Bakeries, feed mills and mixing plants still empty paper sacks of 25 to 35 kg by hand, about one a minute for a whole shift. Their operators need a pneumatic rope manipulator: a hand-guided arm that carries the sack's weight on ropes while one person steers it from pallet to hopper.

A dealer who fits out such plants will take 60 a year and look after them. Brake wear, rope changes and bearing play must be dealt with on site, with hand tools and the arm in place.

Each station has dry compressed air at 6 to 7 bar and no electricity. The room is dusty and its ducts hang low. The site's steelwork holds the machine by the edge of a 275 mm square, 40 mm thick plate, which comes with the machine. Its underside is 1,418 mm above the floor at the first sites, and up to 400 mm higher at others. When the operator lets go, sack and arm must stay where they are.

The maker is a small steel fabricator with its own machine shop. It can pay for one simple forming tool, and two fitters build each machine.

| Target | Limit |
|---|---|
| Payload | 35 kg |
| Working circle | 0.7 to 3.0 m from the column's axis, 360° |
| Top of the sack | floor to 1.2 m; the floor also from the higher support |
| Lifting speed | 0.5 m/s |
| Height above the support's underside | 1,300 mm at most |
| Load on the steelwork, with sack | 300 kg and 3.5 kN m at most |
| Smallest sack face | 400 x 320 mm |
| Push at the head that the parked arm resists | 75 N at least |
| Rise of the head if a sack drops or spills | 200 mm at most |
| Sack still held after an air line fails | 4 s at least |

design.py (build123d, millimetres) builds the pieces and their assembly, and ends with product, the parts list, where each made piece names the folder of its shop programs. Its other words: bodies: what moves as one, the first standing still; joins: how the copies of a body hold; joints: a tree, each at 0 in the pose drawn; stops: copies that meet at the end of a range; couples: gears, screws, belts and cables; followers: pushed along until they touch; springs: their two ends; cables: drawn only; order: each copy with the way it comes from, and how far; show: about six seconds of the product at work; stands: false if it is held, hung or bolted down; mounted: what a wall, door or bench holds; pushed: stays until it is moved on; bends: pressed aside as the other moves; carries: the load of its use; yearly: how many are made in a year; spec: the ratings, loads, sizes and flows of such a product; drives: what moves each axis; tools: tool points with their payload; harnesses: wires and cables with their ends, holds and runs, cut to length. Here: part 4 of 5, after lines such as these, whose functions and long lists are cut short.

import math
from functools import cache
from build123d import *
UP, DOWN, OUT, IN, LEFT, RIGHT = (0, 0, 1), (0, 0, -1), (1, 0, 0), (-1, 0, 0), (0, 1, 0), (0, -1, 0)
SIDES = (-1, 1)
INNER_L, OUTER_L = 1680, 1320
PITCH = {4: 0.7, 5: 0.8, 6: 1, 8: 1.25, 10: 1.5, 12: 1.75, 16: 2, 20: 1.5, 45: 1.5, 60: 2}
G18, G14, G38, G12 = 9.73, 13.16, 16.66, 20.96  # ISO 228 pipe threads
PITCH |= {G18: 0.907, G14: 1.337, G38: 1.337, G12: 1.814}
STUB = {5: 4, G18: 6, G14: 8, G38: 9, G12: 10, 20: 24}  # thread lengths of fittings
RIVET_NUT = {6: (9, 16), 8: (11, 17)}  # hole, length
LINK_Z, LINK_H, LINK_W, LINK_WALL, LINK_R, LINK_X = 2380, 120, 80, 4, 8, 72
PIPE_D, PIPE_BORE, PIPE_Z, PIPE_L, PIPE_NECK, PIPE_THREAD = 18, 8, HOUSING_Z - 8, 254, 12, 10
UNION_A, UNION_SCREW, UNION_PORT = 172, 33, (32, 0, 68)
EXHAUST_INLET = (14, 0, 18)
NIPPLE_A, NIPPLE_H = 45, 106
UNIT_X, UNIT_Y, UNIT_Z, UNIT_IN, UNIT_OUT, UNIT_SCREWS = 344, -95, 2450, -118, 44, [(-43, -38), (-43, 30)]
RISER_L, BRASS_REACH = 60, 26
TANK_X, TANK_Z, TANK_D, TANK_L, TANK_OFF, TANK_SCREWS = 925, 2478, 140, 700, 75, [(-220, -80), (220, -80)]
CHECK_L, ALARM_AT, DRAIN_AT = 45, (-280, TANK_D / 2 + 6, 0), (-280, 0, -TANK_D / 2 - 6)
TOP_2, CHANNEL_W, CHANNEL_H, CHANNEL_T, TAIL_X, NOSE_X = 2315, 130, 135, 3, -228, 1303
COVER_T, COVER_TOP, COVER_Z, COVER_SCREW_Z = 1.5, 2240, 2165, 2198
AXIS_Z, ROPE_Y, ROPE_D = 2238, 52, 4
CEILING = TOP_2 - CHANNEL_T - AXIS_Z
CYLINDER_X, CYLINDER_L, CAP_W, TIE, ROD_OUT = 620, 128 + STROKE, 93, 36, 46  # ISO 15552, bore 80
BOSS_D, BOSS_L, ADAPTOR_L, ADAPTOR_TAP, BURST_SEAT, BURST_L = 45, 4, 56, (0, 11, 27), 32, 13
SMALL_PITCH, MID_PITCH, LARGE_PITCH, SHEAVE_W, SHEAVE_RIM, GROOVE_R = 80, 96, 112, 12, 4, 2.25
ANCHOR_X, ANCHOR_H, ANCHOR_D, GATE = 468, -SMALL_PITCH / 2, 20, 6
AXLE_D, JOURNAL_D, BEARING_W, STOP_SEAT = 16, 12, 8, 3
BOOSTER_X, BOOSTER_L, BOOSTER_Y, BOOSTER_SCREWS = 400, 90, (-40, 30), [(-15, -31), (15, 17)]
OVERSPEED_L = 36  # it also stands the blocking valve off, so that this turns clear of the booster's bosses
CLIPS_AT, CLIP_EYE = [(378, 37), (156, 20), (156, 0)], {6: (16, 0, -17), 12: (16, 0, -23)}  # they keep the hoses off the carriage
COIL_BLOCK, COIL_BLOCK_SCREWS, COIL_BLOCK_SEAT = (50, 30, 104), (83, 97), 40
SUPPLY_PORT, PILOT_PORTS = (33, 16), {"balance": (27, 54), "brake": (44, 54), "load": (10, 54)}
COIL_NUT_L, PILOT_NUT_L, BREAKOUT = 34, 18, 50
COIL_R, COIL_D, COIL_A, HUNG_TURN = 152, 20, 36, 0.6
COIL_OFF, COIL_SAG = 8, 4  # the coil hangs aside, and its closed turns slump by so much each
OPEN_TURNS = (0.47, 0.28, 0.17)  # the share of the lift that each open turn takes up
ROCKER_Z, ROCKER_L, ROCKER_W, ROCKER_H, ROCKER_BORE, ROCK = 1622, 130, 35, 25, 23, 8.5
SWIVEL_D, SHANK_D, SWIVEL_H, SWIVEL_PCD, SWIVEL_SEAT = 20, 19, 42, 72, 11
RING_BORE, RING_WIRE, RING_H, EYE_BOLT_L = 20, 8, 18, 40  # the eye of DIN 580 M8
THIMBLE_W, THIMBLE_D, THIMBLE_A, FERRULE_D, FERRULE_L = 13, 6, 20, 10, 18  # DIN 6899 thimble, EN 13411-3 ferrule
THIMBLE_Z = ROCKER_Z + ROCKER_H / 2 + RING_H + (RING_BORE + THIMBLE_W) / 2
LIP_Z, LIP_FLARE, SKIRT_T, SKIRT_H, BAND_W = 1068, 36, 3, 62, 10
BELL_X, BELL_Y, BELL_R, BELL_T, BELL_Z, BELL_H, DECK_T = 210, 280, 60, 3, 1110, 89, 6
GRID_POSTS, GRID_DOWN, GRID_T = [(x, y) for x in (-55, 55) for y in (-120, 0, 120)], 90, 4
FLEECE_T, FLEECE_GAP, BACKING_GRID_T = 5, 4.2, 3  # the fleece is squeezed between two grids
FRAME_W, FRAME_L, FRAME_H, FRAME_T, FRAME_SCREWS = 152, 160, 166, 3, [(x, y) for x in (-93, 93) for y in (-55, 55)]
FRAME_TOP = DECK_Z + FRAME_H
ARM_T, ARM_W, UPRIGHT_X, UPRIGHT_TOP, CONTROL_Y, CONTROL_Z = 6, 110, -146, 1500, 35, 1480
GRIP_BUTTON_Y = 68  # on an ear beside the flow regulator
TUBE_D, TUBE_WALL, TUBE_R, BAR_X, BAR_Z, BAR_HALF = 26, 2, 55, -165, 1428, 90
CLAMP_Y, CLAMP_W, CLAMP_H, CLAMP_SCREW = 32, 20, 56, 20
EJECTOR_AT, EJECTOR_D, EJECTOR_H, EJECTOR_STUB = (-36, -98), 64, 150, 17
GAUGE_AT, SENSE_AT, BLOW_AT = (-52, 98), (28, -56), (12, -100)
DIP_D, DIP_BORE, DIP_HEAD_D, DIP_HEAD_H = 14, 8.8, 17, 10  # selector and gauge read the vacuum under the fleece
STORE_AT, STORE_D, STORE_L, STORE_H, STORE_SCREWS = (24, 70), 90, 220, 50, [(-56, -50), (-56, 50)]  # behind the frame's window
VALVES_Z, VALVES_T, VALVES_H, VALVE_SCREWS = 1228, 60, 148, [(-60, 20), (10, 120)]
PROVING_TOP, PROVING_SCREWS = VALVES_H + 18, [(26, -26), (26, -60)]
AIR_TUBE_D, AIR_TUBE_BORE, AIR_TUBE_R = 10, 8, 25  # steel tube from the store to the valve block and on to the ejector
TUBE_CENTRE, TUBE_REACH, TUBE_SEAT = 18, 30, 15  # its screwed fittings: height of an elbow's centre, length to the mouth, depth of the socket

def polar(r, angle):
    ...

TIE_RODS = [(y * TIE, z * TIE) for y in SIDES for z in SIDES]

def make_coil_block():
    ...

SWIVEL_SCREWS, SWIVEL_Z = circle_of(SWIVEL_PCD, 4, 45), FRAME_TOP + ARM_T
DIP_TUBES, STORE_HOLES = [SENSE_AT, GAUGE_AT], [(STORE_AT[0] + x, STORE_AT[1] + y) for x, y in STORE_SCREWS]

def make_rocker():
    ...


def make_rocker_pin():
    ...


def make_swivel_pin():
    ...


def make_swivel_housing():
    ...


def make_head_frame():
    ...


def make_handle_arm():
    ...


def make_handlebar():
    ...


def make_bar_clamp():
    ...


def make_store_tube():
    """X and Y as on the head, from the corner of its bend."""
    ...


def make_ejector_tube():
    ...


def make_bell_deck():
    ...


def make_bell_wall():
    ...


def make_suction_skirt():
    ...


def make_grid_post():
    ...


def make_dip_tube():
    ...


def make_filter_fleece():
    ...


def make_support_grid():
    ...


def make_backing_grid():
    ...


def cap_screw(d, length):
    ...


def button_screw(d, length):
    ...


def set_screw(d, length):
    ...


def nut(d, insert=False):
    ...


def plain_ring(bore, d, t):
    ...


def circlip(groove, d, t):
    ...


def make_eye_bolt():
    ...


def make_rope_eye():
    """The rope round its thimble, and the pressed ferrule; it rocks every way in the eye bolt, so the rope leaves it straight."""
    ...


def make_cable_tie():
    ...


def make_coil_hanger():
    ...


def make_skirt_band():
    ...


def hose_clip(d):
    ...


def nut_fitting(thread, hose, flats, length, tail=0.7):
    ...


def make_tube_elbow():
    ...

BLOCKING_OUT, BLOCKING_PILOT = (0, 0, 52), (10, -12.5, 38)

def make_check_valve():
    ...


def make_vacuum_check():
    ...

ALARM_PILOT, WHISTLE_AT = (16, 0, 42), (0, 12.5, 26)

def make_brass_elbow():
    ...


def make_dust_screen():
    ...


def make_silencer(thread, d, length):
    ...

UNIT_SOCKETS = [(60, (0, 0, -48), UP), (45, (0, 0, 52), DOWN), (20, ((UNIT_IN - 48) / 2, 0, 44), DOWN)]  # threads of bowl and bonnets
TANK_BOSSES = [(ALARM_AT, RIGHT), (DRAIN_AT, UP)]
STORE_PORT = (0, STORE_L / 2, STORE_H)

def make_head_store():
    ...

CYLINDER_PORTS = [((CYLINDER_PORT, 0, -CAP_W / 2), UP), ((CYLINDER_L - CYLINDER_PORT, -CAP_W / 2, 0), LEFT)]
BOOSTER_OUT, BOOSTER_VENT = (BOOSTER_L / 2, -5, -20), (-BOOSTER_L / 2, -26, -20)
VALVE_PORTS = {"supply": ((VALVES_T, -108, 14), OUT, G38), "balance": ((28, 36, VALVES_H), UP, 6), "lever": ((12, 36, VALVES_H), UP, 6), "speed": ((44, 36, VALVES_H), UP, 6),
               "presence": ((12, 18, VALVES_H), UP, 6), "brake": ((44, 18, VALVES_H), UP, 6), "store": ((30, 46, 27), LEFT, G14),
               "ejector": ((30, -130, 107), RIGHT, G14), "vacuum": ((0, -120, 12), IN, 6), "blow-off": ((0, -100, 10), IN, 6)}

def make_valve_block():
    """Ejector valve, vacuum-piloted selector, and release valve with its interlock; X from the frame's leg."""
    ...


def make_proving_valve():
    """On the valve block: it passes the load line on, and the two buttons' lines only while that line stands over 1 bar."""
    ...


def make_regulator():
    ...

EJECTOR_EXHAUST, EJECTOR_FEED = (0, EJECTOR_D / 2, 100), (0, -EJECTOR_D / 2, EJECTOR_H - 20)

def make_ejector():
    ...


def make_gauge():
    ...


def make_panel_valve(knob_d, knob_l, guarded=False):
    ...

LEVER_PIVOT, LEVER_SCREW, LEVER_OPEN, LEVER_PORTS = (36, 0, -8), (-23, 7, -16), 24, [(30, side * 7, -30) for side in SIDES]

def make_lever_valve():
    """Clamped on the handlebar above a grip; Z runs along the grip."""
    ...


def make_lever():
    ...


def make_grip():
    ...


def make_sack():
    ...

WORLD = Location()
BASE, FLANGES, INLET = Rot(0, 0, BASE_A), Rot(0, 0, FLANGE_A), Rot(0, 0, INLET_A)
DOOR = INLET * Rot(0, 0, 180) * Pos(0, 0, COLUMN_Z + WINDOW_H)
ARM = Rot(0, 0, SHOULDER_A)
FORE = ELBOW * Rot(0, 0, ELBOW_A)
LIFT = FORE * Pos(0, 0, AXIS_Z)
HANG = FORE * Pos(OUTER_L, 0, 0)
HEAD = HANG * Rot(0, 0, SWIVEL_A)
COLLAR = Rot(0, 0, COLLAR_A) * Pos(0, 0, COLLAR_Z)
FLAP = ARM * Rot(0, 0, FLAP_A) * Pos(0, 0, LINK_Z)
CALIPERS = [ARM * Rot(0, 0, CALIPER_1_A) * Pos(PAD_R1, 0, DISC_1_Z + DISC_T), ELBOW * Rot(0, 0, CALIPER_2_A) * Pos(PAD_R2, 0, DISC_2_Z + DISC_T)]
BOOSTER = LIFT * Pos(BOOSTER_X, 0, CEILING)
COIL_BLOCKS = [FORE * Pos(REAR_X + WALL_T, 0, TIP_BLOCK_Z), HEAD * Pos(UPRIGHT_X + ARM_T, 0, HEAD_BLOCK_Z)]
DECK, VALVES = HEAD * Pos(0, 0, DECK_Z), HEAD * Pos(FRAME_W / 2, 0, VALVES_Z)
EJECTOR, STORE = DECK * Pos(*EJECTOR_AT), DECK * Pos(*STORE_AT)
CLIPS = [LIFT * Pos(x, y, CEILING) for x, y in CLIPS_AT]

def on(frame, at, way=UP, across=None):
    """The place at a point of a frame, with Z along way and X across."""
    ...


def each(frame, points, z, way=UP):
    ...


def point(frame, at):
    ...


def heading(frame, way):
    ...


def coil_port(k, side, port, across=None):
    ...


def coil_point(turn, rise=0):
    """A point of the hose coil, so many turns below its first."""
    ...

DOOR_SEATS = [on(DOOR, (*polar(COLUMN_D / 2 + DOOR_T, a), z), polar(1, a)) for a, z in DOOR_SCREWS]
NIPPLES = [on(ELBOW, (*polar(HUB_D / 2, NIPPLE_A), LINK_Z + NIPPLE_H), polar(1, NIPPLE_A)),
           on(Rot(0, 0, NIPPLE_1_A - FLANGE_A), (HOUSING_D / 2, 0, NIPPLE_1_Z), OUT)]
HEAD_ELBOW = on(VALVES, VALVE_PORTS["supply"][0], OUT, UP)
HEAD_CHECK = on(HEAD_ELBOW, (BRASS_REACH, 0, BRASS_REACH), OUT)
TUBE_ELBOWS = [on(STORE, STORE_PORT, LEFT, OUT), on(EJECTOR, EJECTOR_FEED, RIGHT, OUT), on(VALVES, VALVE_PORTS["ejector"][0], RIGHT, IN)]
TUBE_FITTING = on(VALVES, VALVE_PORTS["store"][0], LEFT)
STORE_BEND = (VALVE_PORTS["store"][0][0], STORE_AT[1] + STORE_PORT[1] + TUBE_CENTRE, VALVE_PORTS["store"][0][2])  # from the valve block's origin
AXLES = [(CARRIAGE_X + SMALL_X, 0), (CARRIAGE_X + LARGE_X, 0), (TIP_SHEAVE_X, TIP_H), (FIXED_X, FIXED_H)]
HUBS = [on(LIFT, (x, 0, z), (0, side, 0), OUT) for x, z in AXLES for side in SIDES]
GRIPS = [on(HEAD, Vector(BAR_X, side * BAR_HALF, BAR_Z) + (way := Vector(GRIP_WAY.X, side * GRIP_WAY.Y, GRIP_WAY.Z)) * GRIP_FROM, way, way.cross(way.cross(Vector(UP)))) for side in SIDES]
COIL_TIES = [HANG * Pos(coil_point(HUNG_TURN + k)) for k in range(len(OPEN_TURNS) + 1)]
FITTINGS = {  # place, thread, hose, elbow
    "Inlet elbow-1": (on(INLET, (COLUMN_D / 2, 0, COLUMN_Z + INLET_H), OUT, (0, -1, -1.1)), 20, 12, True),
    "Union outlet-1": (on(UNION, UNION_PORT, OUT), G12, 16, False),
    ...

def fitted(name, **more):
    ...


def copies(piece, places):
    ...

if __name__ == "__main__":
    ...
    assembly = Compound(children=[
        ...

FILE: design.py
        *copies(button_screw(5, 16), each(BOOSTER, BOOSTER_SCREWS, CHANNEL_T) + each(FORE, CLIPS_AT, TOP_2)),  # Booster screw
        *copies(nut(5, True), each(LIFT, CLIPS_AT, CEILING - 3, DOWN)),  # Booster nut
        *copies(hose_clip(6), CLIPS[:2]),  # Hose clip
        CLIPS[2] * hose_clip(12),  # Supply clip-1
        *copies(make_coil_block(), COIL_BLOCKS),  # Coil block
        *copies(cap_screw(5, 50), [on(COIL_BLOCKS[0], (COIL_BLOCK_SEAT, 0, z), OUT) for z in COIL_BLOCK_SCREWS]),  # Coil block screw
        *copies(cap_screw(5, 45), [on(COIL_BLOCKS[1], (COIL_BLOCK_SEAT, 0, z), OUT) for z in COIL_BLOCK_SCREWS]),  # Head block screw
        *copies(nut_fitting(G12, COIL_D, 30, COIL_NUT_L), [coil_port(k, -SIDES[k], SUPPLY_PORT, OUT) for k in (0, 1)]),  # Coil fitting
        *copies(nut_fitting(5, 6, 9, PILOT_NUT_L), [coil_port(k, -SIDES[k], port, UP) for k in (0, 1) for port in PILOT_PORTS.values()]),  # Pilot barb
        *[fitted(f"Pilot elbow-{n}") for n in (1, 2)],  # Pilot elbow
        *[fitted(f"Pilot fitting-{n}") for n in range(1, 6)],  # Pilot fitting
        fitted("Coil inlet-1"),  # Coil inlet-1
        fitted("Coil outlet-1"),  # Coil outlet-1
        COIL_TIES[0] * make_coil_hanger(),  # Coil hanger-1
        HANG * Pos(COIL_OFF - COIL_R, COIL_OFF, COVER_Z + COVER_T) * nut(5, True),  # Hanger nut-1
        *copies(make_cable_tie(), COIL_TIES[1:]),  # Coil tie
        HANG * Pos(0, 0, ROCKER_Z) * make_rocker(),  # Rocker-1
        *copies(make_eye_bolt(), each(HANG, ropes := [(0, side * ROPE_Y) for side in SIDES], ROCKER_Z + ROCKER_H / 2)),  # Eye bolt
        *copies(make_rope_eye(), each(HANG, ropes, THIMBLE_Z)),  # Rope eye
        *copies(nut(8, True), each(HANG, ropes, ROCKER_Z - ROCKER_H / 2, DOWN) + [on(HANG, (ROCKER_W / 2, 0, ROCKER_Z), OUT)]),  # Rocker nut
        on(HANG, (-ROCKER_W / 2, 0, ROCKER_Z), OUT) * make_rocker_pin(),  # Rocker pin-1
        HANG * Pos(0, 0, SWIVEL_Z) * make_swivel_pin(),  # Swivel pin-1

        *copies(plain_ring(SWIVEL_D, 27, 12), bearings := [HANG * Pos(0, 0, SWIVEL_Z + SWIVEL_SEAT + z) for z in (0, 12)]),  # Swivel bearing inner ring
        *copies(plain_ring(27.6, 42, 12), bearings),  # Swivel bearing outer ring
        HANG * Pos(0, 0, SWIVEL_Z + SWIVEL_SEAT + 24) * circlip(19, 23.2, 1.2),  # Swivel circlip-1
        HEAD * Pos(0, 0, SWIVEL_Z) * make_swivel_housing(),  # Swivel housing-1
        *copies(cap_screw(6, 25), each(HEAD, SWIVEL_SCREWS, SWIVEL_Z + 8)),  # Swivel screw
        *copies(nut(6, True), each(HEAD, SWIVEL_SCREWS, FRAME_TOP - FRAME_T, DOWN)),  # Swivel nut
        HEAD * Pos(0, 0, FRAME_TOP) * make_handle_arm(),  # Handle arm-1
        DECK * make_head_frame(),  # Head frame-1
        *copies(cap_screw(6, 10), each(DECK, FRAME_SCREWS, FRAME_T)),  # Frame screw
        HEAD * Pos(BAR_X, 0, BAR_Z) * make_handlebar(),  # Handlebar-1
        *copies(make_bar_clamp(), [on(HEAD, (BAR_X, side * CLAMP_Y, BAR_Z), way, UP) for way in (LEFT, RIGHT) for side in SIDES]),  # Bar clamp
        *copies(cap_screw(6, 45), [on(HEAD, (2 * BAR_X - UPRIGHT_X, y * CLAMP_Y, BAR_Z + z * CLAMP_SCREW), IN) for y in SIDES for z in SIDES]),  # Clamp screw
        *copies(make_grip(), GRIPS),  # Grip
        GRIPS[1] * make_lever_valve(),  # Lever valve-1
        on(GRIPS[1], LEVER_SCREW, LEFT) * cap_screw(4, 12),  # Lever screw-1
        GRIPS[1] * Pos(*LEVER_PIVOT) * Rot(0, LEVER_OPEN, 0) * make_lever(),  # Lever-1
        on(HEAD, (UPRIGHT_X, -CONTROL_Y, CONTROL_Z), IN) * make_panel_valve(20, 8, guarded=True),  # Release button-1
        on(HEAD, (UPRIGHT_X, CONTROL_Y, CONTROL_Z), IN) * make_panel_valve(16, 18),  # Flow regulator-1
        on(HEAD, (UPRIGHT_X, GRIP_BUTTON_Y, CONTROL_Z), IN) * make_panel_valve(20, 8),  # Grip button-1
        DECK * Pos(0, 0, -DECK_T) * make_bell_deck(),  # Bell deck-1
        *copies(make_bell_wall(), [HEAD * Pos(0, 0, BELL_Z) * Rot(0, 0, turn) for turn in (0, 180)]),  # Bell wall
        HEAD * Pos(0, 0, LIP_Z) * make_suction_skirt(),  # Suction skirt-1
        HEAD * Pos(0, 0, LIP_Z + SKIRT_H - BAND_W) * Rot(0, 0, 180) * make_skirt_band(),  # Skirt band-1
        *copies(set_screw(6, 16), each(DECK, GRID_POSTS, 0)),  # Post stud
        *copies(make_grid_post(), each(DECK, GRID_POSTS, -DECK_T)),  # Grid post
        DECK * Pos(0, 0, FLEECE_GAP - DECK_T - GRID_DOWN) * make_backing_grid(),  # Backing grid-1
        DECK * Pos(0, 0, -DECK_T - GRID_DOWN) * make_filter_fleece(),  # Filter fleece-1
        DECK * Pos(0, 0, -DECK_T - GRID_DOWN - GRID_T) * make_support_grid(),  # Support grid-1
        *copies(button_screw(6, 12), each(DECK, GRID_POSTS, -DECK_T - GRID_DOWN - GRID_T, DOWN)),  # Grid screw
        EJECTOR * make_ejector(),  # Ejector-1
        EJECTOR * Pos(0, 0, -DECK_T) * make_vacuum_check(),  # Vacuum check valve-1
        on(EJECTOR, EJECTOR_EXHAUST, LEFT) * make_silencer(G12, 44, 125),  # Ejector silencer-1
        *copies(make_dip_tube(), each(DECK, DIP_TUBES, 0)),  # Dip tube
        *copies(make_dust_screen(), each(DECK, DIP_TUBES, -DECK_T - GRID_DOWN, DOWN)),  # Dust screen
        on(DECK, (*GAUGE_AT, DIP_HEAD_H), UP, RIGHT) * make_gauge(),  # Vacuum gauge-1
        STORE * make_head_store(),  # Head store-1
        *copies(cap_screw(6, 10), each(STORE, STORE_SCREWS, 3)),  # Store screw
        *copies(make_tube_elbow(), TUBE_ELBOWS),  # Tube elbow
        TUBE_FITTING * nut_fitting(G14, AIR_TUBE_D, 19, TUBE_REACH, 0),  # Tube fitting-1
        VALVES * Pos(*STORE_BEND) * make_store_tube(),  # Store tube-1
        on(TUBE_ELBOWS[1], (TUBE_REACH - TUBE_SEAT, 0, TUBE_CENTRE), OUT) * make_ejector_tube(),  # Ejector tube-1
        fitted("Blow-off elbow-1"),  # Blow-off elbow-1
        fitted("Sense fitting-1"),  # Sense fitting-1
        VALVES * make_valve_block(),  # Valve block-1
        *copies(cap_screw(5, 70), [on(VALVES, (VALVES_T, y, z), OUT) for y, z in VALVE_SCREWS]),  # Valve screw
        *copies(nut(5, True), [on(VALVES, (-FRAME_T, y, z), IN) for y, z in VALVE_SCREWS]),  # Valve nut
        *copies(make_regulator(), [on(VALVES, (0, -108, z), IN, UP) for z in (46, 92)]),  # Balance regulator
        VALVES * make_proving_valve(),  # Proving valve-1
        *copies(cap_screw(4, 25), each(VALVES, PROVING_SCREWS, PROVING_TOP)),  # Proving screw
        HEAD_ELBOW * make_brass_elbow(),  # Head elbow-1
        HEAD_CHECK * make_check_valve(),  # Head check valve-1
        fitted("Valve inlet-1"),  # Valve inlet-1
        HEAD * Pos(0, 0, LIP_Z) * make_sack(),  # Sack-1
    ])


# ---------------------------------------------------------------- pieces
ORANGE, DARK, ZINC, STEEL, ALU, BLACK = "#ee4a0c paint", "#23262b paint", "zinc steel", "stainless steel", "aluminium", "black plastic"
S235, S355, C45, INOX, AL, POM = "mild steel S235", "structural steel S355", "steel C45", "stainless steel 304", "aluminium 6061-T6", "acetal (POM)"
MADE = {
    (S235, DARK): ["Support plate", "Base plate"],
    (S355, ORANGE): ["Foot flange", "Column tube", "Top flange", "Housing flange", "Shoulder housing", "Turning plate", "Inner link", "Root cap", "Root gusset", "Elbow housing", "Outer link"],
    (S355, ZINC): ["Collar lug plate", "Collar back plate", "Stop bracket", "Bracket face", "Stop flap", "Stop bar", "Stop strap", "Stop pin", "Catch rack"],
    (S235, ORANGE): ["Column door", "Shoulder carrier", "Hatch lid", "Handle arm", "Handlebar", "Bell deck", "Bell wall", "Dip tube", "Swivel housing"],
    (S235, ZINC): ["Housing lid", "Collar post", "Lug block", "Elbow carrier", "Caliper plate", "Caliper anvil", "Saddle", "Backing plate", "Guide rail", "Rocker", "Store tube", "Ejector tube"],
    ("alloy steel 42CrMo4", "blackened steel"): ["Shoulder spindle", "Elbow spindle"],  # bar quenched and tempered as sold
    (C45, "blackened steel"): ["Axle", "Stub axle", "Rope anchor"],
    (S355, "blackened steel"): ["Cup spacer"],
    ("wear steel 450 HB", "blackened steel"): ["Catch pawl"],
    (C45, ZINC): ["Flap pivot", "Carrier bush", "Rocker pin", "Swivel pin"],
    (INOX, STEEL): ["Shoulder disc", "Elbow disc", "Feed pipe", "Lift cover", "Tip cover", "Rope guide", "Head frame", "Support grid"],
    (AL, ALU): ["Brake barrel", "Brake cap", "Front bulkhead", "Rear bulkhead", "Tail plate", "Cheek", "Carriage", "Tip block", "Bar clamp", "Grid post", "Backing grid"],
    (AL, "black anodised aluminium"): ["Coil block", "Brake piston"],
    (POM, "white plastic"): ["Small sheave", "Middle sheave", "Large sheave", "Roller"],
    (POM, BLACK): ["Dust cap", "Guide bush"],
    ("TPU", "#d8dcdc plastic"): ["Lug buffer"],
    ("spring steel", "steel"): ["Brake spring"],
    ("rubber NBR", "#3c3e40 rubber"): ["Suction skirt"],
    ("rubber NBR", "#8c8e8a rubber"): ["Buffer sleeve"],
    ("felt", "white felt"): ["Filter fleece"],
}
STANDARD = {
    "ISO4017 M16x90": ["Base bolt"], "ISO4017 M12x60": ["Flange bolt"], "ISO4017 M12x30": ["Bracket bolt"], "ISO4017 M8x160": ["Stop bolt"], "ISO4017 M8x16": ["Saddle bolt"],
    "ISO4762 M12x30": ["Foot screw"], "ISO4762 M12x40": ["Shoulder screw"], "ISO4762 M10x25": ["Cylinder screw"], "ISO10642 M10x30": ["Elbow screw"],
    "ISO4762 M8x16": ["Elbow disc screw"], "ISO4762 M8x25": ["Tip block screw", "Carrier screw", "Bush screw"], "ISO4762 M8x30": ["Anvil screw"], "ISO4762 M8x65": ["Collar screw"],
    "ISO4762 M6x10": ["Frame screw", "Store screw"], "ISO4762 M6x16": ["Lid screw", "Guide screw"], "ISO4762 M6x20": ["Shoulder disc screw", "Unit screw", "Reservoir screw", "Tee screw"],
    "ISO4762 M6x25": ["Cheek screw", "Swivel screw"], "ISO4762 M6x45": ["Clamp screw"], "ISO4762 M5x16": ["Union screw", "Rail end screw"], "ISO4762 M5x25": ["Rail screw"],
    "ISO4762 M5x45": ["Head block screw"], "ISO4762 M5x50": ["Coil block screw", "Barrel screw"], "ISO4762 M5x70": ["Valve screw"], "ISO4762 M4x12": ["Lever screw"],
    "ISO4762 M4x25": ["Proving screw"],
    "ISO7380 M8x16": ["Bulkhead screw"], "ISO7380 M6x12": ["Grid screw", "Door screw"], "ISO7380 M5x10": ["Tip cover screw", "Tail screw", "Hatch screw"],
    "ISO7380 M5x12": ["Cover screw"], "ISO7380 M5x16": ["Booster screw", "Dust cap screw"], "CLINCH M5": ["Hatch nut"],
    "ISO4026 M10x20": ["Levelling screw"], "ISO4026 M6x10": ["Axle screw", "Anchor screw"], "ISO4026 M6x16": ["Post stud"], "ISO4026 M6x30": ["Short keeper"],
    "ISO4026 M4x8": ["Gate screw", "Keeper screw"], "ISO2338 10x40": ["Lug pin"],
    "ISO7040 M16": ["Base nut"], "ISO7040 M12": ["Flange nut"], "ISO7040 M8": ["Collar nut", "Stop nut", "Rocker nut"], "ISO7040 M6": ["Swivel nut"],
    "ISO7040 M5": ["Hanger nut", "Booster nut", "Valve nut"], "ISO4035 M20x1.5": ["Rod nut", "Inlet nut"], "ISO7089 M16": ["Base washer"],
    "ISO2338 12x22": ["Limit pin"], "ISO2338 6x120": ["Rope keeper"], "ISO2338 6x30": ["Pawl pin"], "ORING 32x2": ["Rod seal"], "ORING 74x3": ["Piston seal"],
    "BEARING 6001": ["Sheave bearing inner ring", "Sheave bearing outer ring"], "BEARING 6004": ["Swivel bearing inner ring", "Swivel bearing outer ring"],
}


def thread(d, at, way, length, male=False):
    return {"male": male, "d": d, "pitch": PITCH[d], "from": list(at), "to": list(Vector(*at) + Vector(*way) * length)}


def stub(d):
    return thread(d, (0, 0, 0), DOWN, STUB[d], male=True)


def bought(name, material, finish, grams, *threads):
    return {"bought": name, "material": material, "finish": finish, **({"grams": grams} if grams else {}), **({"threads": list(threads)} if threads else {})}


AIR_UNIT, UNION_UNIT = "G3/8 lockable shut-off valve with 40 micron filter-regulator, 10 bar", "rotary union G1/4 to G1/2, flanged, 10 bar"
CYLINDER_UNIT, LEVER_UNIT = "low-friction pneumatic cylinder ISO 15552, bore 80, stroke 450, 6 bar", "3/2 hand lever valve with spring return, for a 26 mm bar"
VALVE_UNIT = "pneumatic valve island with two precision regulators, vacuum-piloted selector and load-sensing release interlock"
ROPE_UNIT = "end of a made-up 4 mm rope: thimble eye with pressed ferrule, closed through a collar eye bolt M8 x 40"
PIECES = {name: {"folder": name.lower().replace(" ", "_"), "material": material, "finish": finish} for (material, finish), names in MADE.items() for name in names}
PIECES |= {name: {"bought": size} for size, names in STANDARD.items() for name in names}
PIECES |= {name.rpartition("-")[0]: bought(f"push-in {'elbow' if elbow else 'fitting'} {({5: 'M5', 20: 'M20', G18: 'G1/8', G14: 'G1/4', G38: 'G3/8', G12: 'G1/2'})[d]} for {hose} mm hose", "brass", BLACK, None, stub(d))
           for name, (_, d, hose, elbow) in FITTINGS.items()}
PIECES |= {
    "Check valve": bought("in-line check valve G3/8", "brass", "nickel", None, stub(G38), thread(G38, (0, 0, CHECK_L), DOWN, 11)),
    "Feed tee": bought("push-in tee G3/8 for 12 mm hose, one leg reduced to 6", "brass", BLACK, None, stub(G38)),
    "Alarm valve": bought("air-piloted 3/2 valve G1/4, normally open, set to 5 bar", "aluminium", ALU, 110, stub(G14), thread(G18, WHISTLE_AT, RIGHT, 9)),
    "Whistle": bought("air whistle G1/8, 40 l/min", "brass", "brass", None, stub(G18)),
    "Drain cock": bought("drain cock G1/4", "brass", "brass", None, stub(G14)),
    "Blocking valve": bought("air-piloted 2/2 blocking valve G1/4 for 10 mm hose, open from 2 bar, with manual release", "aluminium", ALU, 110, stub(G14), thread(5, BLOCKING_PILOT, LEFT, 6)),
    "Pilot tee": bought("push-in branch tee M5 for 6 mm hose", "brass", BLACK, None, stub(5)),
    "Overspeed valve": bought("excess-flow valve G1/4, shuts at 300 l/min and 6 bar, 0.8 mm reset bleed", "aluminium", ALU, 30, stub(G14), thread(G14, (0, 0, OVERSPEED_L), DOWN, 10)),
    "Lowering throttle": bought("silencer G1/8 with a fixed 2.5 mm jet", "bronze", "bronze", None, stub(G18)),
    "Port adaptor": bought("cartridge body G3/8 x 56, M5 side port with a 0.8 mm jet", "brass", "nickel", None, stub(G38),
                           thread(G38, (0, 0, ADAPTOR_L), DOWN, ADAPTOR_L - BURST_SEAT), thread(5, ADAPTOR_TAP, RIGHT, 6)),
    "Burst valve": bought("hose-burst cartridge G3/8, shuts at 500 l/min and 6 bar", "brass", "brass", None, thread(G38, (0, 0, BURST_L), DOWN, BURST_L, male=True)),
    "Quick exhaust": bought("quick-exhaust valve G1/8 with silencer", "aluminium", ALU, 45, stub(G18), thread(G18, EXHAUST_INLET, IN, 8)),
    "Vacuum check valve": bought("vacuum non-return valve G1/2", "aluminium", ALU, 50, thread(G12, (0, 0, 0), DOWN, 14)),
    "Brake tee": bought("push-in union tee for 10, 8 and 6 mm hose, with fixing lug", "PA6", BLACK, None),
    "Tube elbow": bought("cutting-ring elbow G1/4 for 10 mm steel tube", "steel", ZINC, None, stub(G14)),
    "Tube fitting": bought("cutting-ring fitting G1/4 for 10 mm steel tube", "steel", ZINC, None, stub(G14)),
    "Inlet elbow": bought("push-in bulkhead elbow M20 x 1.5 for 12 mm hose", "brass", BLACK, None, stub(20)),
    "Grease nipple": bought("grease nipple DIN 71412 A M6", "steel", ZINC, None, thread(6, (0, 0, 0), DOWN, 5.5, male=True)),
    "Hand hole plug": bought("blanking plug 50", "LDPE", BLACK, None),
    "Nose plug": bought("blanking plug 10", "LDPE", "light grey plastic", None),
    "Rivet nut": bought("knurled blind rivet nut M6, sunk head", "steel", ZINC, None, thread(6, (0, 0, 0), DOWN, RIVET_NUT[6][1])),
    "Carrier rivet nut": bought("knurled blind rivet nut M8, sunk head", "steel", ZINC, None, thread(8, (0, 0, 0), DOWN, RIVET_NUT[8][1])),
    "Fixed pad": bought("friction pad 30 x 6", "phenolic", "dark brown plastic", None),
    "Brake pad": bought("friction pad 30 x 6", "phenolic", "dark brown plastic", None),
    "Mains plug": bought("quick-coupling air plug", "brass", "brass", None),
    "Pipe socket": bought("push-in fitting G1/4 female for 12 mm hose", "brass", "nickel", None, thread(G14, (0, 0, 0), DOWN, 12)),
    "Brass elbow": bought("street elbow G3/8", "brass", "nickel", None, stub(G38), thread(G38, (BRASS_REACH, 0, BRASS_REACH), IN, 11)),
    "Riser": bought("extension G3/8 x 60", "brass", "nickel", None, stub(G38), thread(G38, (0, 0, RISER_L), DOWN, 11)),
    "Hose coupling": bought("quick coupling G3/8 with tail for 16 mm hose", "brass", "brass", None, stub(G38)),
    "Coil fitting": bought("swivelling spiral hose fitting G1/2 with union nut", "brass", BLACK, None, stub(G12)),
    "Pilot barb": bought("barb M5 with union nut, for 6 mm hose", "brass", "nickel", None, stub(5)),
    "Cylinder silencer": bought("silencer G3/8", "bronze", "bronze", None, stub(G38)),
    "Ejector silencer": bought("silencer G1/2", "HDPE", "dark grey plastic", 90, stub(G12)),
    "Shoulder bearing cup": bought("tapered roller bearing 32012, 60 x 95 x 23", "steel", "steel", 200),
    "Shoulder bearing cone": bought("tapered roller bearing 32012, 60 x 95 x 23", "steel", "steel", 400),
    "Elbow bearing cup": bought("tapered roller bearing 32009, 45 x 75 x 20", "steel", "steel", 120),
    "Elbow bearing cone": bought("tapered roller bearing 32009, 45 x 75 x 20", "steel", "steel", 220),
    "Shoulder seal": bought("shaft lip seal 75 x 95 x 10", "rubber NBR", "black rubber", None),
    "Elbow seal": bought("shaft lip seal 55 x 72 x 8", "rubber NBR", "black rubber", None),
    "Cap seal": bought("shaft lip seal 35 x 47 x 7", "rubber NBR", "black rubber", None),
    "Shoulder tab washer": bought("tab washer MB12", "steel", "steel", None),
    "Elbow tab washer": bought("tab washer MB9", "steel", "steel", None),
    "Shoulder lock nut": bought("lock nut KM12, M60 x 2", "steel", "steel", None, thread(60, (0, 0, 0), UP, 11)),
    "Elbow lock nut": bought("lock nut KM9, M45 x 1.5", "steel", "steel", None, thread(45, (0, 0, 0), UP, 10)),
    "Union body": bought(UNION_UNIT, "aluminium", "black paint", 520, thread(G12, UNION_PORT, IN, 12)),
    "Union stem": bought(UNION_UNIT, "steel", "steel", 140, thread(G14, (0, 0, PIPE_Z + PIPE_L - PIPE_THREAD - LINK_Z), UP, 12)),
    "Air unit": bought(AIR_UNIT, "aluminium", "#c4c0ba paint", 1100, thread(G38, (UNIT_IN, 0, 0), OUT, 12), thread(G38, (UNIT_OUT, 0, 0), IN, 12),
                       *[thread(*socket, 12) for socket in UNIT_SOCKETS]),
    "Filter bowl": bought(AIR_UNIT, "aluminium", ALU, 280, thread(*UNIT_SOCKETS[0], 10, male=True)),
    "Regulator knob": bought(AIR_UNIT, "PA6", BLACK, 150, thread(45, (0, 0, 0), DOWN, 10, male=True)),
    "Shut-off knob": bought(AIR_UNIT, "PA6", BLACK, 90, thread(20, (0, 0, 0), DOWN, 10, male=True)),
    "Lockout slide": bought(AIR_UNIT, "PA6", "#b02840 plastic", 15),
    "Reservoir": bought("air reservoir 9.7 l, 10 bar, with feet", "aluminium", ORANGE, 3300, thread(G38, (-TANK_L / 2, 0, 0), OUT, 16), thread(G38, (TANK_L / 2, 0, 0), IN, 16),
                        *[thread(G14, at, way, 10) for at, way in TANK_BOSSES]),
    "Grommet": bought("rubber grommet 12 x 20", "rubber NBR", "black rubber", None),
    "Brake grommet": bought("rubber grommet 10 x 20", "rubber NBR", "black rubber", None),
    "Slot grommet": bought("oval rubber grommet 84 x 32", "rubber NBR", "black rubber", None),
    "Stroke buffer": bought("rubber buffer 20 x 8 with stud M6", "rubber NR", "black rubber", None, thread(6, (0, 0, 0), DOWN, 8, male=True)),
    "Lift cylinder": bought(CYLINDER_UNIT, "aluminium", ALU, 4200, *[thread(10, (x, y, z), way, 18) for x, way in ((0, OUT), (CYLINDER_L, IN)) for y, z in TIE_RODS],
                            *[thread(G38, at, way, 12) for at, way in CYLINDER_PORTS]),
    "Piston rod": bought(CYLINDER_UNIT, "steel", "chrome", 2700, thread(20, (0, 0, 0), IN, 40, male=True)),
    "Booster": bought("air-piloted relieving precision regulator with through supply, 10 bar", "aluminium", "dark grey paint", 520,
                      thread(G14, BOOSTER_OUT, IN, 12), thread(G18, BOOSTER_VENT, OUT, 9), *[thread(5, (x, y, 0), DOWN, 15) for x, y in BOOSTER_SCREWS]),
    "Hose clip": bought("screw-on clip for 6 mm hose", "PA6", BLACK, None),
    "Supply clip": bought("screw-on clip for 12 mm hose", "PA6", BLACK, None),
    "Axle circlip": bought("circlip DIN 471 12", "spring steel", "blackened steel", None) | {"flexible": True},
    "Pivot circlip": bought("circlip DIN 471 16", "spring steel", "blackened steel", None) | {"flexible": True},
    "Swivel circlip": bought("circlip DIN 471 20", "spring steel", "blackened steel", None) | {"flexible": True},
    "Guide circlip": bought("circlip DIN 471 20", "spring steel", "blackened steel", None) | {"flexible": True},
    "Rope stop": bought("swaged stop sleeve for 4 mm rope", "steel", "steel", None),
    "Eye bolt": bought(ROPE_UNIT, "steel", ZINC, None, thread(8, (0, 0, 0), DOWN, EYE_BOLT_L, male=True)),
    "Rope eye": bought(ROPE_UNIT, "steel", ZINC, None),
    "Coil tie": bought("cable tie 4.8", "PA6", BLACK, None) | {"flexible": True},
    "Coil hanger": bought("stand-off hose tie with stud M5", "PA6", BLACK, None, thread(5, (0, 0, COVER_Z - coil_point(HUNG_TURN).Z), UP, 9, male=True)),
    "Grip": bought("rubber grip for a 26 mm bar", "rubber", "black rubber", None),
    "Lever valve": bought(LEVER_UNIT, "aluminium", ALU, 90, thread(4, Vector(LEVER_SCREW) - (0, 14, 0), LEFT, 6.25)),
    "Lever": bought(LEVER_UNIT, "aluminium", ORANGE, 40),
    "Release button": bought("shrouded push-button bleed valve, panel thread G3/8", "brass", "red plastic", None, thread(G38, (0, 0, 0), DOWN, ARM_T, male=True)),
    "Grip button": bought("push-button bleed valve, panel thread G3/8", "brass", BLACK, None, thread(G38, (0, 0, 0), DOWN, ARM_T, male=True)),
    "Flow regulator": bought("needle flow regulator, panel thread G3/8", "brass", "nickel", None, thread(G38, (0, 0, 0), DOWN, ARM_T, male=True)),
    "Skirt band": bought("worm-drive band clamp, 10 wide", "stainless steel", STEEL, None),
    "Ejector": bought("multi-stage Venturi ejector, 350 l/min, 730 mbar at 6 bar", "aluminium", "#8a8a88 paint", 600,
                      thread(G12, (0, 0, 0), DOWN, EJECTOR_STUB, male=True), thread(G12, EJECTOR_EXHAUST, RIGHT, 12), thread(G14, EJECTOR_FEED, LEFT, 12)),
    "Vacuum gauge": bought("vacuum gauge G1/8", "brass", "nickel", 110, stub(G18)),
    "Valve block": bought(VALVE_UNIT, "aluminium", BLACK, 1300, thread(G38, VALVE_PORTS["supply"][0], IN, 12), thread(G14, VALVE_PORTS["store"][0], RIGHT, 12), thread(G14, VALVE_PORTS["ejector"][0], LEFT, 12), *[thread(4, (x, y, VALVES_H), DOWN, 10) for x, y in PROVING_SCREWS]),
    "Balance regulator": bought(VALVE_UNIT, "aluminium", BLACK, 110),
    "Proving valve": bought("two-channel pressure sequence valve for a sub-base, set to 1 bar", "aluminium", BLACK, 130),
    "Head elbow": bought("street elbow G3/8, aluminium", "aluminium", BLACK, None, stub(G38), thread(G38, (BRASS_REACH, 0, BRASS_REACH), IN, 11)),
    "Head check valve": bought("in-line check valve G3/8, aluminium", "aluminium", BLACK, None, stub(G38), thread(G38, (0, 0, CHECK_L), DOWN, 11)),
    "Head store": bought("air reservoir 1.2 l, 10 bar, with feet", "aluminium", "#8a8a88 paint", 620, thread(G14, STORE_PORT, RIGHT, 10)),
    "Dust screen": bought("flat sintered filter G1/8", "bronze", "bronze", None, stub(G18)),
    "Sack": bought("paper sack, 25 kg", "paper", "#d9b27c paint", 25000) | {"prop": True},
}
PIECES["Feed pipe"]["threads"] = [thread(G14, (0, 0, 0), UP, PIPE_THREAD, male=True), thread(G14, (0, 0, PIPE_L), DOWN, PIPE_THREAD, male=True)]

# ---------------------------------------------------------------- order of assembly, and the body that each copy belongs to
COLUMN, INNER, OUTER, CARRIAGE, HANGER, SHANK, GRIPPER = "column", "inner link", "outer link", "carriage", "rocker", "swivel pin", "head"
BRAKES, FLOATS = ("shoulder brake", "elbow brake"), ("shoulder caliper", "elbow caliper")
BODIES, JOINS = {COLUMN: []}, []


def put(body, piece, numbers=1, way=UP, frame=WORLD, travel=80, join=None, unit=(), **how):
    """One step. numbers: a count, or the copies' numbers; join: (copy, kind); unit: (body, copy) of what comes with it."""
    names = [f"{piece}-{n}" for n in (range(1, numbers + 1) if isinstance(numbers, int) else numbers)]
    for owner, name in [(body, name) for name in names] + list(unit):
        BODIES.setdefault(owner, []).append(name)
    JOINS.extend([name, *join] for name in names if join)
    return {"put": names + [name for _, name in unit], **(how or {"from": heading(frame, way), "travel": travel})}


def singly(*args, **words):
    step = put(*args, **words)
    return [step | {"put": [name]} for name in step["put"]]


def group(name, steps, way=UP, frame=WORLD, travel=300):
    return [{"group": name, "steps": steps}, {"put": ["@" + name], "from": heading(frame, way), "travel": travel}]


def collar_half(plate, posts, way, between=(), last=()):
    JOINS.extend([f"Collar post-{n}", f"{plate}-2", "weld"] for n in posts)
    return group(plate, [put(COLUMN, plate), put(COLUMN, "Collar post", posts, join=(f"{plate}-1", "weld")), *between, put(COLUMN, plate, [2]), *last], way, COLLAR)


def caliper(n):
    brake, body, frame, pair = BRAKES[n - 1], FLOATS[n - 1], CALIPERS[n - 1], [2 * n - 1, 2 * n]
    piston = [put(brake, "Brake piston", [n]), put(brake, "Rod seal", [n], DOWN), put(brake, "Piston seal", [n], join=(f"Brake piston-{n}", "snap")),
              put(brake, "Brake pad", [n], DOWN, join=(f"Brake piston-{n}", "glue"))]
    anvil = [put(body, "Caliper anvil", [n]), put(body, "Fixed pad", [n], join=(f"Caliper anvil-{n}", "glue"))]
    whole = [put(body, "Caliper plate", [n]), put(body, "Brake barrel", [n]), put(body, "Quick exhaust", [n], OUT, frame), screw_in(body, ("Brake inlet", "Elbow brake inlet")[n - 1]),
             *group(f"{brake} piston", piston), put(body, "Brake spring", [n]), put(body, "Brake cap", [n]), put(body, "Barrel screw", range(4 * n - 3, 4 * n + 1)),
             *group(f"{brake} anvil", anvil, DOWN), put(body, "Anvil screw", pair, DOWN)]
    return [*group(body, whole, OUT, frame, 120), put(body, "Carrier bush", pair), put(body, "Bush screw", pair)]


def screw_in(body, piece, n=1):
    return put(body, piece, [n], UP, FITTINGS[f"{piece}-{n}"][0], 14)


SHEAVES = [("Small sheave", 1), ("Small sheave", 2), ("Large sheave", 1), ("Large sheave", 2)] + [("Middle sheave", n) for n in (1, 2, 3, 4)]


def sheave_steps(body, n):
    (piece, copy), axle = SHEAVES[n - 1], f"Axle-{(n + 1) // 2}" if n < 7 else f"Stub axle-{n - 6}"
    wheel = [put(f"sheave {n}", piece, [copy]),
             put(f"sheave {n}", "Sheave bearing outer ring", [n], DOWN, HUBS[n - 1], join=(f"{piece}-{copy}", "snap"), unit=[(body, f"Sheave bearing inner ring-{n}")])]
    return [*group(f"sheave {n}", wheel, UP, HUBS[n - 1], 40), put(body, "Axle circlip", [n], UP, HUBS[n - 1], 20, join=(axle, "snap"))]


def coil_block_steps(body, k):
    frame, way = COIL_BLOCKS[k], (0, -SIDES[k], 0)
    fittings = ([("Coil inlet", 1), ("Pilot fitting", 4), ("Pilot elbow", 1), ("Pilot elbow", 2)], [("Coil outlet", 1), *[("Pilot fitting", n) for n in (1, 2, 3)]])[k]
    parts = [put(body, "Coil block", [k + 1]), put(body, "Coil fitting", [k + 1], way, frame), put(body, "Pilot barb", range(3 * k + 1, 3 * k + 4), way, frame),
             *[screw_in(body, *fitting) for fitting in fittings]]
    return [*group(f"coil block {k + 1}", parts, OUT, frame, 45), put(body, ("Coil block screw", "Head block screw")[k], 2, OUT, frame, 55)]


def coil_body(turn):
    k = math.ceil(turn - HUNG_TURN - 0.01)
    return OUTER if k < 1 else HANGER if k > len(OPEN_TURNS) else f"coil turn {k}"


# Every screw without a lock nut goes in with medium thread lock, and every pipe thread with sealant.
ORDER = [
    put(COLUMN, "Support plate"), put(COLUMN, "Base plate"), put(COLUMN, "Base washer", 4), put(COLUMN, "Base bolt", 4, travel=100), put(COLUMN, "Base nut", 4, DOWN),
    *group("column", [put(COLUMN, "Foot flange"), put(COLUMN, "Column tube", join=("Foot flange-1", "weld")), put(COLUMN, "Top flange", join=("Column tube-1", "weld")),  # MAG fillets
                      put(COLUMN, "Inlet elbow", 1, OUT, INLET), put(COLUMN, "Inlet nut", 1, IN, INLET, 40)]),
    *singly(COLUMN, "Foot screw", 6),
    *group("shoulder", [
        put(COLUMN, "Shoulder housing"), put(COLUMN, "Housing flange", 1, DOWN, join=("Shoulder housing-1", "weld")),
        put(COLUMN, "Shoulder disc"), *singly(COLUMN, "Shoulder disc screw", 6, DOWN, travel=30),
        *[put(COLUMN, "Shoulder bearing cup", [n], way, join=("Shoulder housing-1", "press")) for n, way in ((1, DOWN), (2, UP))], put(INNER, "Shoulder bearing cone", [2]),
        put(COLUMN, "Shoulder seal", join=("Shoulder housing-1", "press")), put(INNER, "Shoulder spindle", travel=220),
        put(INNER, "Shoulder bearing cone", [1], DOWN),
        put(INNER, "Shoulder tab washer", 1, DOWN), put(INNER, "Shoulder lock nut", 1, DOWN), put(COLUMN, "Housing lid", 1, DOWN), put(COLUMN, "Lid screw", 4, DOWN)]),
    *singly(COLUMN, "Levelling screw", 6, travel=30), *singly(COLUMN, "Flange bolt", 6, travel=65), *singly(COLUMN, "Flange nut", 6, DOWN),
    put(COLUMN, "Grease nipple", [2], UP, NIPPLES[1], 20),
    *collar_half("Collar lug plate", (1, 2), LEFT, [put(COLUMN, "Lug block", join=("Collar lug plate-1", "weld"))],
                 [put(COLUMN, "Lug buffer", 1, LEFT, COLLAR), put(COLUMN, "Lug pin", join=("Collar lug plate-2", "press"))]),
    *collar_half("Collar back plate", (3, 4), RIGHT),
    put(COLUMN, "Collar screw", 2, RIGHT, COLLAR), *singly(COLUMN, "Collar nut", 2, LEFT, COLLAR, 20),
    *group("inner link", [  # the elbow is built into it on the bench, where a press backs the cups
        put(INNER, "Inner link"), put(INNER, "Root cap", 1, IN, ARM, join=("Inner link-1", "weld")), put(INNER, "Turning plate", 1, DOWN, join=("Inner link-1", "weld")),
        put(INNER, "Root gusset", 2, join=("Inner link-1", "weld")), put(INNER, "Elbow housing", 1, OUT, ARM, join=("Inner link-1", "weld")),
        *[put(INNER, "Rivet nut", numbers, way, ARM, join=("Inner link-1", "crimp")) for numbers, way in (((1, 2), RIGHT), ((3, 4, 5), LEFT))],
        put(INNER, "Carrier rivet nut", 2, DOWN, join=("Inner link-1", "crimp")), put(INNER, "Grease nipple", 1, polar(1, NIPPLE_A), ARM),
        put(INNER, "Elbow bearing cup", [1], travel=140, join=("Elbow housing-1", "press")), put(INNER, "Cup spacer", travel=120),
        put(INNER, "Elbow bearing cup", [2], join=("Elbow housing-1", "press")), put(OUTER, "Elbow bearing cone", [1], DOWN), put(INNER, "Elbow seal", 1, DOWN, join=("Elbow housing-1", "press")),
        put(INNER, "Shoulder carrier", 1, DOWN), put(INNER, "Elbow carrier", 1, DOWN), put(INNER, "Carrier screw", 4, DOWN),
        *group("elbow spindle", [put(OUTER, "Elbow spindle"), put(OUTER, "Elbow disc", travel=180), put(OUTER, "Elbow disc screw", 3)], DOWN),
        put(OUTER, "Elbow bearing cone", [2]), put(OUTER, "Elbow tab washer"), put(OUTER, "Elbow lock nut"),
        *group("dust cap", [put(INNER, "Dust cap"), put(INNER, "Cap seal", join=("Dust cap-1", "press"))]), put(INNER, "Dust cap screw", 2), *caliper(2)]),
    put(INNER, "Shoulder screw", 6), *caliper(1),
    *group("swing stop", [put(INNER, "Stop bracket"), put(INNER, "Bracket face", 1, OUT, FLAP, join=("Stop bracket-1", "weld")),
                          put(INNER, "Limit pin", 2, OUT, FLAP, join=("Bracket face-1", "press")), put("stop flap", "Stop flap", 1, IN, FLAP),
                          put(INNER, "Flap pivot", 1, OUT, FLAP), put(INNER, "Pivot circlip", 1, IN, FLAP, 20, join=("Flap pivot-1", "snap"))]), put(INNER, "Bracket bolt", 2),
    *group("air feed", [put(INNER, "Union body", unit=[(COLUMN, "Union stem-1")]), put(COLUMN, "Feed pipe", 1, DOWN), put(COLUMN, "Pipe socket", 1, DOWN)]),
    put(INNER, "Union screw", 2, travel=20), screw_in(INNER, "Union outlet"),
    put(COLUMN, "Column door", 1, OUT, DOOR), *[put(COLUMN, "Door screw", [n], UP, at, 20) for n, at in enumerate(DOOR_SEATS, 1)],
    *group("air unit", [put(INNER, "Air unit", unit=[(INNER, f"{name}-1") for name in ("Filter bowl", "Regulator knob", "Shut-off knob", "Lockout slide")]),
                        put(INNER, "Brass elbow", [1], IN, ARM), put(INNER, "Riser"), put(INNER, "Brass elbow", [2]), put(INNER, "Hose coupling", 1, IN, ARM),
                        screw_in(INNER, "Unit outlet")], RIGHT, ARM, 40),
    put(INNER, "Unit screw", 2, RIGHT, ARM), put(INNER, "Brake tee", 1, LEFT, ARM), put(INNER, "Tee screw", 1, LEFT, ARM),
    *[put(INNER, piece, [n], way, ARM, 20, join=("Inner link-1", "snap")) for piece, n, way in (("Grommet", 1, LEFT), ("Grommet", 2, UP), ("Brake grommet", 1, LEFT), ("Brake grommet", 2, RIGHT))],
    *group("reservoir", [put(INNER, "Reservoir"), put(INNER, "Check valve", 1, IN, ARM), screw_in(INNER, "Feed tee"), screw_in(INNER, "Reservoir outlet"),
                         put(INNER, "Alarm valve", 1, LEFT, ARM), put(INNER, "Whistle"), put(INNER, "Drain cock", 1, DOWN)], LEFT, ARM), put(INNER, "Reservoir screw", 2, LEFT, ARM),
    put(INNER, "Stop strap"), put(INNER, "Stop bolt", 2, travel=170),
    *group("elbow stop", [put(INNER, "Stop bar"), put(INNER, "Stop pin", 1, DOWN, join=("Stop bar-1", "weld")), put(INNER, "Buffer sleeve", 1, DOWN, join=("Stop pin-1", "glue"))], DOWN),
    put(INNER, "Stop nut", 2, DOWN),
    *group("outer link", [put(OUTER, "Outer link"), put(OUTER, "Hatch nut", 4, DOWN, join=("Outer link-1", "press")),
                          put(OUTER, "Saddle", travel=120), put(OUTER, "Backing plate", 1, DOWN, travel=150), put(OUTER, "Saddle bolt", 4),
                          *group("booster", [put(OUTER, "Booster"), put(OUTER, "Overspeed valve", 1, OUT, FORE), put(OUTER, "Blocking valve", 1, OUT, FORE),
                                             screw_in(OUTER, "Pilot tee"), put(OUTER, "Lowering throttle", 1, IN, FORE)], DOWN),
                          put(OUTER, "Hose clip", 2, DOWN), put(OUTER, "Supply clip", 1, DOWN), put(OUTER, "Booster screw", 5),
                          put(OUTER, "Booster nut", 3, DOWN), put(OUTER, "Slot grommet", 1, RIGHT, FORE, join=("Outer link-1", "snap"))], DOWN),
    put(OUTER, "Elbow screw", 6, DOWN),
    *group("lift drive", [
        put(OUTER, "Front bulkhead"), put(OUTER, "Cheek", 2, IN, FORE), put(OUTER, "Cheek screw", 4, OUT, FORE),
        put(OUTER, "Guide rail", 2, DOWN), put(OUTER, "Catch rack", 1, DOWN), put(OUTER, "Rail screw", 4, OUT, FORE),
        put(OUTER, "Lift cylinder", 1, OUT, FORE, 500, unit=[(CARRIAGE, "Piston rod-1")]), *singly(OUTER, "Cylinder screw", 4, IN, FORE, 40),
        put(OUTER, "Cylinder silencer", 1, DOWN),
        *group("tip", [put(OUTER, "Rear bulkhead"), put(OUTER, "Tip block", 1, OUT, FORE), put(OUTER, "Tip block screw", 2, IN, FORE)], OUT, FORE),
        *singly(OUTER, "Cylinder screw", range(5, 9), OUT, FORE), *coil_block_steps(OUTER, 0),
        *group("rope guide", [put(OUTER, "Rope guide"), put(OUTER, "Guide bush", 2, DOWN), *[put(OUTER, "Guide circlip", [n], join=(f"Guide bush-{n}", "snap")) for n in (1, 2)]], DOWN),
        put(OUTER, "Guide screw", 2, DOWN), put(OUTER, "Axle", [3], LEFT, FORE), put(OUTER, "Rope keeper", [3], LEFT, FORE), put(OUTER, "Keeper screw", [3]),
        *[step for n, way in ((1, RIGHT), (2, LEFT)) for step in (put(OUTER, "Stub axle", [n], way, FORE), put(OUTER, "Rope anchor", [n], way, FORE), put(OUTER, "Rope stop", [n], OUT, FORE, 12),
                                                                  put(OUTER, "Gate screw", [n], way, FORE), put(OUTER, "Short keeper", [n], way, FORE))],
        put(OUTER, "Axle screw", (3, 4, 5)), put(OUTER, "Anchor screw", 2, IN, FORE),
        put(CARRIAGE, "Rod nut", 1, IN, FORE),
        *group("carriage", [put(CARRIAGE, "Carriage"), put(CARRIAGE, "Axle", 2, LEFT, FORE, 130), put(CARRIAGE, "Axle screw", 2),
                            put(CARRIAGE, "Rope keeper", 2, LEFT, FORE, 130), put(CARRIAGE, "Keeper screw", 2, DOWN),
                            put("catch", "Catch pawl"), put(CARRIAGE, "Pawl pin", 2, LEFT, FORE, join=("Carriage-1", "press")),
                            *[put(f"roller {n}", "Roller", [n], UP, HUBS[n - 1]) for n in (1, 2, 3, 4)]], IN, FORE, 450),
        *[step for n in range(1, 9) for step in sheave_steps(CARRIAGE if n < 5 else OUTER, n)],
        *group("tail", [put(OUTER, "Tail plate"), put(OUTER, "Stroke buffer", 1, OUT, FORE)], IN, FORE), put(OUTER, "Rail end screw", 4, IN, FORE)], DOWN),
    put(OUTER, "Bulkhead screw", 4), put(OUTER, "Port adaptor", 1, RIGHT, FORE), put(OUTER, "Burst valve", 1, RIGHT, FORE),
    screw_in(OUTER, "Port elbow"), screw_in(OUTER, "Pilot fitting", 5), put(OUTER, "Tail screw", 2),
    put(OUTER, "Hatch lid", 2, travel=20), put(OUTER, "Hatch screw", 4), put(INNER, "Hand hole plug", 2, LEFT, ARM, 20, join=("Inner link-1", "snap")),
    *[put(OUTER, "Nose plug", [n], way, FORE, join=("Outer link-1", "snap")) for n, way in ((1, RIGHT), (2, LEFT))],
    *group("lift cover", [put(OUTER, "Lift cover"), put(OUTER, "Coil hanger", 1, DOWN), put(OUTER, "Hanger nut")], DOWN),

    put(OUTER, "Cover screw", 3, RIGHT, FORE), put(OUTER, "Cover screw", (4, 5, 6), LEFT, FORE),
    put(OUTER, "Tip cover", 1, OUT, FORE), put(OUTER, "Tip cover screw", 2, OUT, FORE),
    *group("head", [
        put(GRIPPER, "Bell deck"), put(GRIPPER, "Bell wall", [1], DOWN, join=("Bell deck-1", "weld")), put(GRIPPER, "Bell wall", [2], DOWN, join=("Bell deck-1", "weld")),  # TIG, airtight
        put(GRIPPER, "Dip tube", 2, travel=110, join=("Bell deck-1", "weld")), put(GRIPPER, "Dust screen", 2, DOWN),
        put(GRIPPER, "Post stud", 6), put(GRIPPER, "Grid post", 6, DOWN), put(GRIPPER, "Ejector"), put(GRIPPER, "Vacuum check valve", 1, DOWN),
        put(GRIPPER, "Backing grid", 1, DOWN), put(GRIPPER, "Filter fleece", 1, DOWN), put(GRIPPER, "Support grid", 1, DOWN), put(GRIPPER, "Grid screw", 6, DOWN),
        put(GRIPPER, "Suction skirt", 1, DOWN), put(GRIPPER, "Skirt band", travel=100, join=("Suction skirt-1", "clamp")),
        put(GRIPPER, "Head store"), put(GRIPPER, "Store screw", 2), *[put(GRIPPER, "Tube elbow", [n], UP, TUBE_ELBOWS[n - 1], 14) for n in (1, 2)],
        put(GRIPPER, "Ejector silencer", 1, LEFT, HEAD), put(GRIPPER, "Vacuum gauge"), screw_in(GRIPPER, "Sense fitting"), screw_in(GRIPPER, "Blow-off elbow"),
        *group("head frame", [
            put(GRIPPER, "Head frame"), put(GRIPPER, "Handle arm"),
            *group("swivel", [put(SHANK, "Swivel pin"),
                              *[put(SHANK, "Swivel bearing inner ring", [n], travel=280, unit=[(GRIPPER, f"Swivel bearing outer ring-{n}")]) for n in (1, 2)],
                              put(SHANK, "Swivel circlip", travel=260, join=("Swivel pin-1", "snap")), put(GRIPPER, "Swivel housing", travel=280)]),
            put(GRIPPER, "Swivel screw", 4), put(GRIPPER, "Swivel nut", 4, DOWN), *coil_block_steps(GRIPPER, 1)]),
        *singly(GRIPPER, "Frame screw", 4),
        *group("valve block", [  # its tubes slide into the elbows on store and ejector
            put(GRIPPER, "Valve block", unit=[(GRIPPER, "Balance regulator-1"), (GRIPPER, "Balance regulator-2")]),
            put(GRIPPER, "Tube fitting", 1, UP, TUBE_FITTING, 14), put(GRIPPER, "Tube elbow", [3], UP, TUBE_ELBOWS[2], 14),
            put(GRIPPER, "Store tube", 1, LEFT, HEAD, join=("Tube fitting-1", "press")), put(GRIPPER, "Ejector tube", 1, IN, HEAD, join=("Tube elbow-3", "press"))], OUT, HEAD, 80),
        put(GRIPPER, "Valve screw", 2, OUT, HEAD),
        *singly(GRIPPER, "Valve nut", 2, IN, HEAD, 15), put(GRIPPER, "Head elbow", 1, OUT, HEAD), put(GRIPPER, "Head check valve"), screw_in(GRIPPER, "Valve inlet"),
        put(GRIPPER, "Proving valve"), put(GRIPPER, "Proving screw", 2),
        *[put(GRIPPER, piece, 1, IN, HEAD) for piece in ("Release button", "Flow regulator", "Grip button")], put(GRIPPER, "Bar clamp", 2, IN, HEAD),
        *group("handlebar", [put(GRIPPER, "Handlebar"), put(GRIPPER, "Lever valve", 1, UP, GRIPS[1], 200, join=("Handlebar-1", "clamp"), unit=[("lever", "Lever-1")]),
                             put(GRIPPER, "Lever screw", 1, LEFT, GRIPS[1], 20),
                             *[put(GRIPPER, "Grip", [n], UP, GRIPS[n - 1], 160, join=("Handlebar-1", "press")) for n in (1, 2)]], IN, HEAD),
        put(GRIPPER, "Bar clamp", (3, 4), IN, HEAD), put(GRIPPER, "Clamp screw", 4, IN, HEAD),
        put(HANGER, "Rocker"), put(HANGER, "Rocker pin", 1, IN, HANG), put(HANGER, "Rocker nut", [3], OUT, HANG),
        *[put(HANGER, "Rope eye", [n], join=(f"Eye bolt-{n}", "linked"), unit=[(HANGER, f"Eye bolt-{n}")]) for n in (1, 2)], put(HANGER, "Rocker nut", 2, DOWN)], DOWN),
    *[put(coil_body(k), "Coil tie", [k], in_place="tied") for k in range(1, len(COIL_TIES))],
    put(COLUMN, "Mains plug"), put(GRIPPER, "Sack", 1, DOWN),
]
JOINS += [["Lockout slide-1", "Air unit-1", "press"],  # a captive slide of the bought valve
          *[[piece, "Turning plate-1", "weld"] for piece in ("Root cap-1", "Root gusset-1", "Root gusset-2")], ["Lug pin-1", "Collar lug plate-1", "press"],
          ["Bell wall-1", "Bell wall-2", "weld"], ["Lug block-1", "Collar lug plate-2", "weld"], ["Suction skirt-1", "Bell wall-1", "clamp"],
          ["Store tube-1", "Tube elbow-1", "press"], ["Ejector tube-1", "Tube elbow-2", "press"],  # the nuts press the cutting rings onto the tubes
          *[[f"Collar {half} plate-1", "Shoulder housing-1", "clamp"] for half in ("lug", "back")],
          *[[f"Swivel bearing outer ring-{n}", "Swivel housing-1", "press"] for n in (1, 2)], *[[f"Bar clamp-{n}", "Handlebar-1", "clamp"] for n in (1, 2, 3, 4)]]


# ---------------------------------------------------------------- ropes and hoses
def rope(y):
    """From the anchor round the small, the fixed and the large sheave, over the tip sheave and down to the rocker."""
    # Ropes come made up and proof loaded. With covers and keepers off, the stop passes the guide bush and both bulkheads, and is hooked into the anchor.
    small, large, tip, fixed = AXLES
    way = [(OUTER, (ANCHOR_X + STOP_SEAT + 12, y, ANCHOR_H), IN), (OUTER, (ANCHOR_X - AXLE_D, y, ANCHOR_H), IN)]
    for body, (x, z), pitch, angles in ((CARRIAGE, small, SMALL_PITCH, range(270, 89, -45)), (OUTER, fixed, MID_PITCH, range(90, -91, -45)),
                                        (CARRIAGE, large, LARGE_PITCH, range(270, 89, -45)), (OUTER, tip, MID_PITCH, (90, 45, 0))):
        way += [(body, (x + u, y, z + v), (v, 0, -u)) for u, v in (polar(pitch / 2, angle) for angle in angles)]
    way.append((HANGER, (OUTER_L, y, THIMBLE_Z + 2 * FERRULE_L - AXIS_Z), DOWN))
    return {"d": ROPE_D, "finish": "steel", "through": [[body, point(LIFT, at), heading(LIFT, along)] for body, at, along in way]}


def coil_end(k, port, off):
    return [(OUTER, GRIPPER)[k], point(coil_port(k, -SIDES[k], port), (0, 0, off)), heading(COIL_BLOCKS[k], LEFT)]


def coil_tail(first, body, frame, points, last):
    """A smooth run through the points of a frame, between two ends."""
    way = [first[1], *led(frame, *points), last[1]]
    return [first, *[[body, at, heading(WORLD, Vector(after) - Vector(before))] for before, at, after in zip(way, way[1:], way[2:])], last]
